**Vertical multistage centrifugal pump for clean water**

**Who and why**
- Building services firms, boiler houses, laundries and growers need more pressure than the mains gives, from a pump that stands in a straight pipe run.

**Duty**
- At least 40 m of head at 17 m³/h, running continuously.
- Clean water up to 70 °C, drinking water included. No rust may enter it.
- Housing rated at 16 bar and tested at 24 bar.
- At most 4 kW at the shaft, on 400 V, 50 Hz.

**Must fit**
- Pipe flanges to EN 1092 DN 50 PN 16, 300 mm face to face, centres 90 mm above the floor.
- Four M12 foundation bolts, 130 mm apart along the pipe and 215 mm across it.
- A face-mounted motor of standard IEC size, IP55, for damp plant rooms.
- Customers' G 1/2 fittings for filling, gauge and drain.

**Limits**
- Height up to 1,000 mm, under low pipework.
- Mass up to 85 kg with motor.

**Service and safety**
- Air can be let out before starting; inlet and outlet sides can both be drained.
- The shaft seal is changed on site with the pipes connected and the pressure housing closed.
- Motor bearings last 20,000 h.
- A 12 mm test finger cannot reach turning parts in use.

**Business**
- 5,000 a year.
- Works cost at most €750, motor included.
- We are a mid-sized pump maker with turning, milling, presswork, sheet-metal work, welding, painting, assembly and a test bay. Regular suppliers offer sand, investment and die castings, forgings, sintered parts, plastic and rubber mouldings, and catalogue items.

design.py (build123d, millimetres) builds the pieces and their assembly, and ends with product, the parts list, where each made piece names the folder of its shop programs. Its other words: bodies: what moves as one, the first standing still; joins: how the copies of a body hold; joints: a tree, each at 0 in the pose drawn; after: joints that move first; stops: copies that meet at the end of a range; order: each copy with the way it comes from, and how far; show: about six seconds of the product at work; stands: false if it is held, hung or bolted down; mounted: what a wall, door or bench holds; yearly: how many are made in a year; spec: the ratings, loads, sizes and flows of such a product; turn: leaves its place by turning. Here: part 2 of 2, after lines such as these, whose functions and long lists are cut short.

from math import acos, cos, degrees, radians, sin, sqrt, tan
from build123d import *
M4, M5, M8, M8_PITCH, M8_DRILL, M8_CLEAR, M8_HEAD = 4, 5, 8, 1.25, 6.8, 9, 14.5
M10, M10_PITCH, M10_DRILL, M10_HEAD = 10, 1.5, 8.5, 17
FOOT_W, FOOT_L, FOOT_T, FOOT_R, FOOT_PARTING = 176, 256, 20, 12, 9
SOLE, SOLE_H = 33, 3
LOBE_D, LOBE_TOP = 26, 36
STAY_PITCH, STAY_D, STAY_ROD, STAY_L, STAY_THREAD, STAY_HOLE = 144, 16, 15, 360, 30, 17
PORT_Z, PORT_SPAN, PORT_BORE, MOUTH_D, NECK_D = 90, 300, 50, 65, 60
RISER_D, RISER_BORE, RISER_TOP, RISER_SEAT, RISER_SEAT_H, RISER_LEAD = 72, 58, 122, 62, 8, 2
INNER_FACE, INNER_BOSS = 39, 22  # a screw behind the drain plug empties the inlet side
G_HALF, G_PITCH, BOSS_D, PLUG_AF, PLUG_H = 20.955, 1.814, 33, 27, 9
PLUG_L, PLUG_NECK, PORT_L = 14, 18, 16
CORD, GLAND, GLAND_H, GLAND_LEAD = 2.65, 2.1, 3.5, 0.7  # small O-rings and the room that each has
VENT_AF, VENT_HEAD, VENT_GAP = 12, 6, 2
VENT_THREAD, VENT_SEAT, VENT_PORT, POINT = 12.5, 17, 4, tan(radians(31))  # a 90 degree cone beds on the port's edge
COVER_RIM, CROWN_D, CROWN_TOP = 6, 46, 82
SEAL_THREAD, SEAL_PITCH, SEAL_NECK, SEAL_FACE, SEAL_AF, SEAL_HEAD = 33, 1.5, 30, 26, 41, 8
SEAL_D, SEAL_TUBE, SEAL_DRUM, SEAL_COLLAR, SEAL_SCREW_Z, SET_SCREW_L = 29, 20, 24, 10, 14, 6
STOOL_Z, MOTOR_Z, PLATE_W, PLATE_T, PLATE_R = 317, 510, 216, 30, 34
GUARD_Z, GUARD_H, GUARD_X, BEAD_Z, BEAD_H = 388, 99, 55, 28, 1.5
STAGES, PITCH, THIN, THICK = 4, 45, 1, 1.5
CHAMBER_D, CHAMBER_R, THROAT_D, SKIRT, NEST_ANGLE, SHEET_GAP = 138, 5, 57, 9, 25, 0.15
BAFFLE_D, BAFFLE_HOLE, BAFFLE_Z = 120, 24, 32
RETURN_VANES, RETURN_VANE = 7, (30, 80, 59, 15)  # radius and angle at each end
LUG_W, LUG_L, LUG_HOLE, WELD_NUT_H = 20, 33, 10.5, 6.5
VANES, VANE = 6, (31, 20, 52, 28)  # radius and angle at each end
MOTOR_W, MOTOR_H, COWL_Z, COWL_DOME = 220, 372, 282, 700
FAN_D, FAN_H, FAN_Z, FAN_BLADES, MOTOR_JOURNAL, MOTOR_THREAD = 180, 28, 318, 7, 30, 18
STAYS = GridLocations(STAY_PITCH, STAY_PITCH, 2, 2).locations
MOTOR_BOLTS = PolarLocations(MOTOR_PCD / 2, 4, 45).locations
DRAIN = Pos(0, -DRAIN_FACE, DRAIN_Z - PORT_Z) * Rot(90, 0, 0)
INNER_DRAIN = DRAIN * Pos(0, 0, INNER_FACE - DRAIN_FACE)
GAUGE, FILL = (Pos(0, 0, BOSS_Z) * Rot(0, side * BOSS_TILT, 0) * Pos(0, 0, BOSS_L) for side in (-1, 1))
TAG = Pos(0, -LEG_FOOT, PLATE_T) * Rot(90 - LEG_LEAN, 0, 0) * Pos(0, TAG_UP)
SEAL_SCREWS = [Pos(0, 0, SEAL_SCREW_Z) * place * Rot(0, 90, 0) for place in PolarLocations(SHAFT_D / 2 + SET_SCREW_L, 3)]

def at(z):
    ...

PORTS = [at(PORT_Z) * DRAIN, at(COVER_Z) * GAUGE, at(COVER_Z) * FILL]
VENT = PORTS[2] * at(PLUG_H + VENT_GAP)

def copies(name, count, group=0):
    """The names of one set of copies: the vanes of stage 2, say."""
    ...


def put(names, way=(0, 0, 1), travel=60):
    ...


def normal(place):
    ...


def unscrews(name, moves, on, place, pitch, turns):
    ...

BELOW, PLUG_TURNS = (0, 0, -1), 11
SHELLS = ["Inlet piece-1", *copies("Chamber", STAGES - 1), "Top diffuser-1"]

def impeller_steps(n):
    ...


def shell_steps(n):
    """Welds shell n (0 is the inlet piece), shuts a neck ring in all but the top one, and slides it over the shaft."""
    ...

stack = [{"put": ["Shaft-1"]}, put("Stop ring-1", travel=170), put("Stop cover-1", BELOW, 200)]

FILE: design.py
for n, spacers in zip(range(STAGES, 0, -1), (["Spacer-2"], ["Spacer-1"], ["Short spacer-1", "Bearing sleeve-1"], ["End cover-1", "Shaft washer-1", "Shaft nut-1"])):
    stack += [*shell_steps(n), *impeller_steps(n), *(put(name, BELOW, 200) for name in spacers)]
stack += shell_steps(0)
stack += [put(f"{name}-{n}", (0, side, 0)) for n, side in ((1, 1), (2, -1)) for name in ("Strap", "Strap screw")]  # pulled taut, then clamped

welds = [(f"Impeller vane-{k + 1}", f"{disc}-{k // VANES + 1}") for k in range(STAGES * VANES) for disc in ("Impeller plate", "Impeller shroud")]
welds += [(name, disc) for n in range(STAGES) for name in copies("Return vane", RETURN_VANES, n) for disc in (SHELLS[n + 1], f"Vane plate-{n + 1}")]
welds += [*zip(copies("Neck ring cup", STAGES), SHELLS), *zip(copies("Lug", 2), SHELLS[:1] * 2), *zip(copies("Strap nut", 2), copies("Lug", 2)), ("Bearing holder-1", "Vane plate-1")]


def made(material, finish, *names):
    return {name: {"folder": name.lower().replace(" ", "_"), "material": material, "finish": finish} for name in names}


def thread(d, pitch, start, end, places=(Pos(),), male=False):
    return [{"male": male, "d": d, "pitch": pitch, "from": list((p * at(start)).position), "to": list((p * at(end)).position)} for p in places]


# The installer brings cable, gland, fuses and overload relay
MOTOR = ("three-phase motor IEC 112M B14, 400 V 4000 W, 2900 rpm, IP55, with fan, thermistors, terminal box, earth terminal, two lifting eyes "
         "and a located angular-contact bearing 7206 B at the drive end")  # that bearing carries the pump's downward thrust
SEAL = "cartridge mechanical seal 16 mm, silicon carbide on carbon, EPDM, 25 bar"
STAINLESS, EPDM = {"material": "stainless steel 304", "finish": "stainless steel"}, {"material": "rubber EPDM", "finish": "black rubber"}

pieces = {
    **made("cast iron", "#2b2d30 paint", "Base plate", "Motor stool"),
    **made("stainless steel 316", "stainless steel", "Port chamber", "Head cover", "Plug", "Filling plug", "Vent screw"),
    **made("stainless steel 304", "stainless steel", "Sleeve", "Inlet piece", "Lug", "Strap", "Chamber", "Top diffuser", "Vane plate", "Return vane",
           "Neck ring cup", "Retainer", "Bearing holder", "Impeller plate", "Impeller vane", "Impeller shroud", "Spacer", "Short spacer",
           "End cover", "Stop cover", "Guard", "Rating plate"),
    **made("stainless steel 316", "stainless steel", "Shaft"),  # cold-drawn bar, yield at least 350 MPa
    **made("steel C45", "zinc steel", "Staybolt"),
    **made("sintered steel", "blackened steel", "Coupling half"),
    **made("PTFE", "white plastic", "Neck ring"),
    **made("rubber EPDM", "black rubber", "Pad"),
    "Motor": {"bought": MOTOR, "material": "aluminium", "finish": "#2b2d30 paint", "grams": 35000, "threads": thread(M8, M8_PITCH, 0, MOTOR_THREAD, MOTOR_BOLTS)},
    "Motor shaft": {"bought": MOTOR, "material": "steel", "finish": "steel"},
    "Seal body": {"bought": SEAL, **STAINLESS, "threads": thread(SEAL_THREAD, SEAL_PITCH, -GLAND_H, -PLUG_L, male=True)},
    "Seal rotor": {"bought": SEAL, **STAINLESS, "threads": thread(M5, 0.8, 0.5, -SET_SCREW_L, SEAL_SCREWS)},
    "Bearing sleeve": {"bought": "silicon carbide plain bearing sleeve 16 x 22 x 24", "material": "ceramic", "finish": "dark grey ceramic"},
    "Bearing ring": {"bought": "silicon carbide plain bearing bush 22 x 30 x 8", "material": "ceramic", "finish": "dark grey ceramic"},
    "Sleeve O-ring": {"bought": "ORING 169x3.3", **EPDM},
    "Plug O-ring": {"bought": "ORING 18x2.65", **EPDM},
    "Seal O-ring": {"bought": "ORING 30x2.65", **EPDM},
    "Staybolt washer": {"bought": "ISO7089 M16"},
    "Staybolt nut": {"bought": "ISO4032 M16"},
    "Strap nut": {"bought": "weld nut DIN 929 M8 A2", **STAINLESS, "threads": thread(M8, M8_PITCH, 0, WELD_NUT_H)},
    "Strap screw": {"bought": "ISO4017 M8x12", **STAINLESS},
    "Inner drain screw": {"bought": "ISO4762 M10x10", **STAINLESS},
    "Stop ring": {"bought": "wire circlip DIN 7993 A16, stainless", **STAINLESS, "flexible": True},
    "Bearing clip": {"bought": "flat circlip without ears for a 30 bore, 0.5 thick, stainless", **STAINLESS, "flexible": True},
    "Shaft washer": {"bought": "ISO7089 M12", **STAINLESS},
    "Shaft nut": {"bought": "ISO7040 M12", **STAINLESS},
    "Set screw": {"bought": "ISO4026 M5x6", **STAINLESS},  # they come in the seal's collar, and stand in the order where they are tightened
    "Shaft pin": {"bought": "ISO2338 5x26"},
    "Coupling screw": {"bought": "ISO4762 M8x30"},
    "Motor screw": {"bought": "ISO4762 M8x25", **STAINLESS},
    "Guard screw": {"bought": "ISO7380 M4x8", **STAINLESS},
    "Guard lock washer": {"bought": "ribbed conical lock washer for M4, 4.3 x 7 x 0.5, A2", **STAINLESS},
    "Drive rivet": {"bought": "grooved drive stud ISO 8746 2.5 x 6", **STAINLESS},
}

for name, threads in {
    "Base plate": thread(STAY_D, 2, LOBE_TOP, SOLE_H, STAYS),
    "Staybolt": thread(STAY_D, 2, 0, STAY_THREAD, (at(0), at(STAY_L - STAY_THREAD)), male=True),
    "Port chamber": thread(G_HALF, G_PITCH, -GLAND_H, -PORT_L, [DRAIN]) + thread(M10, M10_PITCH, 0, RISER_BORE / 2 - INNER_FACE, [INNER_DRAIN]),
    "Head cover": thread(G_HALF, G_PITCH, -GLAND_H, -PORT_L, [GAUGE, FILL]) + thread(SEAL_THREAD, SEAL_PITCH, -GLAND_H, -PORT_L, [at(CROWN_TOP)]),
    "Plug": thread(G_HALF, G_PITCH, -GLAND_H, -PLUG_L, male=True),
    "Filling plug": thread(G_HALF, G_PITCH, -GLAND_H, -PLUG_L, male=True) + thread(M10, M10_PITCH, PLUG_H, PLUG_H - VENT_THREAD),
    "Vent screw": thread(M10, M10_PITCH, -VENT_GAP, -VENT_GAP - M10, male=True),
}.items():
    pieces[name]["threads"] = threads
pieces["Neck ring cup"]["set"] = True

product = {
    "name": "Vertical multistage centrifugal pump",
    "yearly": 5000,
    "pieces": pieces,
    "bodies": {
        "housing": ["Base plate-1"],  # it takes the neck rings too, which float in their cups
        "rotor": ["Shaft-1", "Stop ring-1", "Stop cover-1", "Bearing sleeve-1", "Short spacer-1", "End cover-1", "Shaft washer-1", "Shaft nut-1",
                  "Seal rotor-1", "Shaft pin-1", "Motor shaft-1", *copies("Spacer", STAGES - 2), *copies("Set screw", 3), *copies("Coupling half", 2),
                  *copies("Coupling screw", 4), *copies("Impeller plate", STAGES), *copies("Impeller vane", STAGES * VANES), *copies("Impeller shroud", STAGES)],
        "drain plug": ["Plug-1", "Plug O-ring-1"],
        "inner drain screw": ["Inner drain screw-1"],
        "gauge plug": ["Plug-2", "Plug O-ring-2"],
        "filling plug": ["Filling plug-1", "Plug O-ring-3"],
        "vent screw": ["Vent screw-1"],
    },
    "joins": [
        *([a, b, "weld"] for a, b in welds),  # laser welds; the nuts are projection welded
        ["Bearing ring-1", "Bearing holder-1", "press"],
        *([a, b, "stake"] for a, b in zip(copies("Neck ring cup", STAGES), copies("Retainer", STAGES))),  # the rim is rolled over all round
        *([name, "Head cover-1", "press"] for name in copies("Pad", 4)),
        *([name, "Motor stool-1", "press"] for name in copies("Drive rivet", 2)),
        *([name, shaft, "clamp"] for name in copies("Coupling half", 2) for shaft in ("Shaft-1", "Motor shaft-1")),
    ],
    "joints": [
        {"name": "rotor", "type": "hinge", "on": "housing", "moves": "rotor", "at": [0, 0, MOTOR_Z], "axis": [0, 0, 1]},
        unscrews("drain", "drain plug", "housing", PORTS[0], G_PITCH, PLUG_TURNS),
        {**unscrews("inner drain", "inner drain screw", "housing", at(PORT_Z) * INNER_DRAIN, M10_PITCH, 7), "after": {"drain": 360 * PLUG_TURNS}},
        unscrews("gauge", "gauge plug", "housing", PORTS[1], G_PITCH, PLUG_TURNS),
        unscrews("fill", "filling plug", "housing", PORTS[2], G_PITCH, PLUG_TURNS),
        unscrews("vent", "vent screw", "filling plug", VENT, M10_PITCH, 7),
    ],
    "stops": [
        {"joint": "drain", "at": 0, "between": ["Plug-1", "Port chamber-1"]},
        {"joint": "inner drain", "at": 0, "between": ["Inner drain screw-1", "Port chamber-1"]},
        {"joint": "gauge", "at": 0, "between": ["Plug-2", "Head cover-1"]},
        {"joint": "fill", "at": 0, "between": ["Filling plug-1", "Head cover-1"]},
        {"joint": "vent", "at": 0, "between": ["Vent screw-1", "Filling plug-1"]},
    ],
    # Torques in N m: staybolts 45, seal and plugs 35, shaft nut, coupling and inner drain screw 20, motor and strap screws 15, vent 5.
    # Coupling, motor, strap and set screws go in with thread locker, the shaft nut, seal body, plugs, vent and inner drain screw with grease for drinking water. The rotor is clamped 1.3 above its lower stop.
    "order": [
        {"put": ["Base plate-1"]}, put("Port chamber-1"), put("Sleeve O-ring-1"),
        {"group": "stack", "steps": stack}, put("@stack", travel=90), put("Sleeve-1", travel=330), put(copies("Staybolt", 4), travel=460),
        {"group": "cover", "steps": [{"put": ["Head cover-1"]}, put(copies("Pad", 4), BELOW), put("Sleeve O-ring-2", BELOW)]}, put("@cover", travel=160),
        put("Motor stool-1", travel=150), put(copies("Staybolt washer", 4), travel=180), put(copies("Staybolt nut", 4), travel=180),
        put("Seal O-ring-1", travel=130), put(["Seal body-1", "Seal rotor-1"], travel=170),
        put("Inner drain screw-1", normal(DRAIN), 80),
        *(put(name, normal(place)) for n, (place, plug) in enumerate(zip(PORTS, ("Plug-1", "Plug-2", "Filling plug-1"))) for name in (f"Plug O-ring-{n + 1}", plug)),
        put("Vent screw-1", normal(VENT)), put("Shaft pin-1", (1, 0, 0), 130),
        put(["Motor-1", "Motor shaft-1"], travel=80), put(copies("Motor screw", 4), BELOW, 40),
        put("Coupling half-1", (1, 0, 0), 130), put("Coupling half-2", (-1, 0, 0), 130),
        *(put(copies("Coupling screw", 2, n), (side, 0, 0), 100) for n, side in enumerate((1, -1))),
        *(put(name, normal(place), 15) for name, place in zip(copies("Set screw", 3), SEAL_SCREWS)),
        *({**put(name, (side, 0, 0.7)), "turn": {"at": [side * GUARD_X, 0, GUARD_Z], "axis": [0, side, 0], "angle": 30}} for name, side in zip(copies("Guard", 2), (1, -1))),
        *(put(copies(name, 2, n), (side, 0, 0), 100) for n, side in enumerate((1, -1)) for name in ("Guard lock washer", "Guard screw")),
        put("Rating plate-1", normal(TAG)), put(copies("Drive rivet", 2), normal(TAG)),
    ],
    "show": [{"move": {"vent": 720}, "seconds": 1}, {"move": {"vent": 0}, "seconds": 1}, {"move": {"rotor": 1440}, "seconds": 4, "steady": True}],
    "stands": False,
    "mounted": ["Base plate-1"],
    "spec": {
        "size": [PORT_SPAN, FOOT_L, MOTOR_Z + MOTOR_H], "grams": 74000, "volts": 400, "watts": 4000, "ip": 55,
        "mates": [["Port chamber-1", "PCD 125"], ["Port chamber-1", "G1/2"], ["Head cover-1", "G1/2"], ["Motor stool-1", "PCD 130"]],
        "loads": [{"in": "Sleeve-1", "bar": 16}, {"in": "Port chamber-1", "bar": 16}, {"in": "Head cover-1", "bar": 16}, {"joint": "rotor", "newton_metres": 13}],
        "flows": [
            {"of": "water", "bar": 16, "in": [5 - PORT_SPAN / 2, 0, PORT_Z], "out": [PORT_SPAN / 2 - 5, 0, PORT_Z],
             "bore": (CHAMBER_D - BAFFLE_D) / 2 - THIN},  # the width of the narrowest ring-shaped channel; the ports are DN 50
            {"of": "water", "bar": 16, "in": [5 - PORT_SPAN / 2, 0, PORT_Z], "out": list((VENT * at(VENT_HEAD - 1)).position),
             "open": {"vent": 720}, "shut": {"vent": 0}},
        ],
    },
}
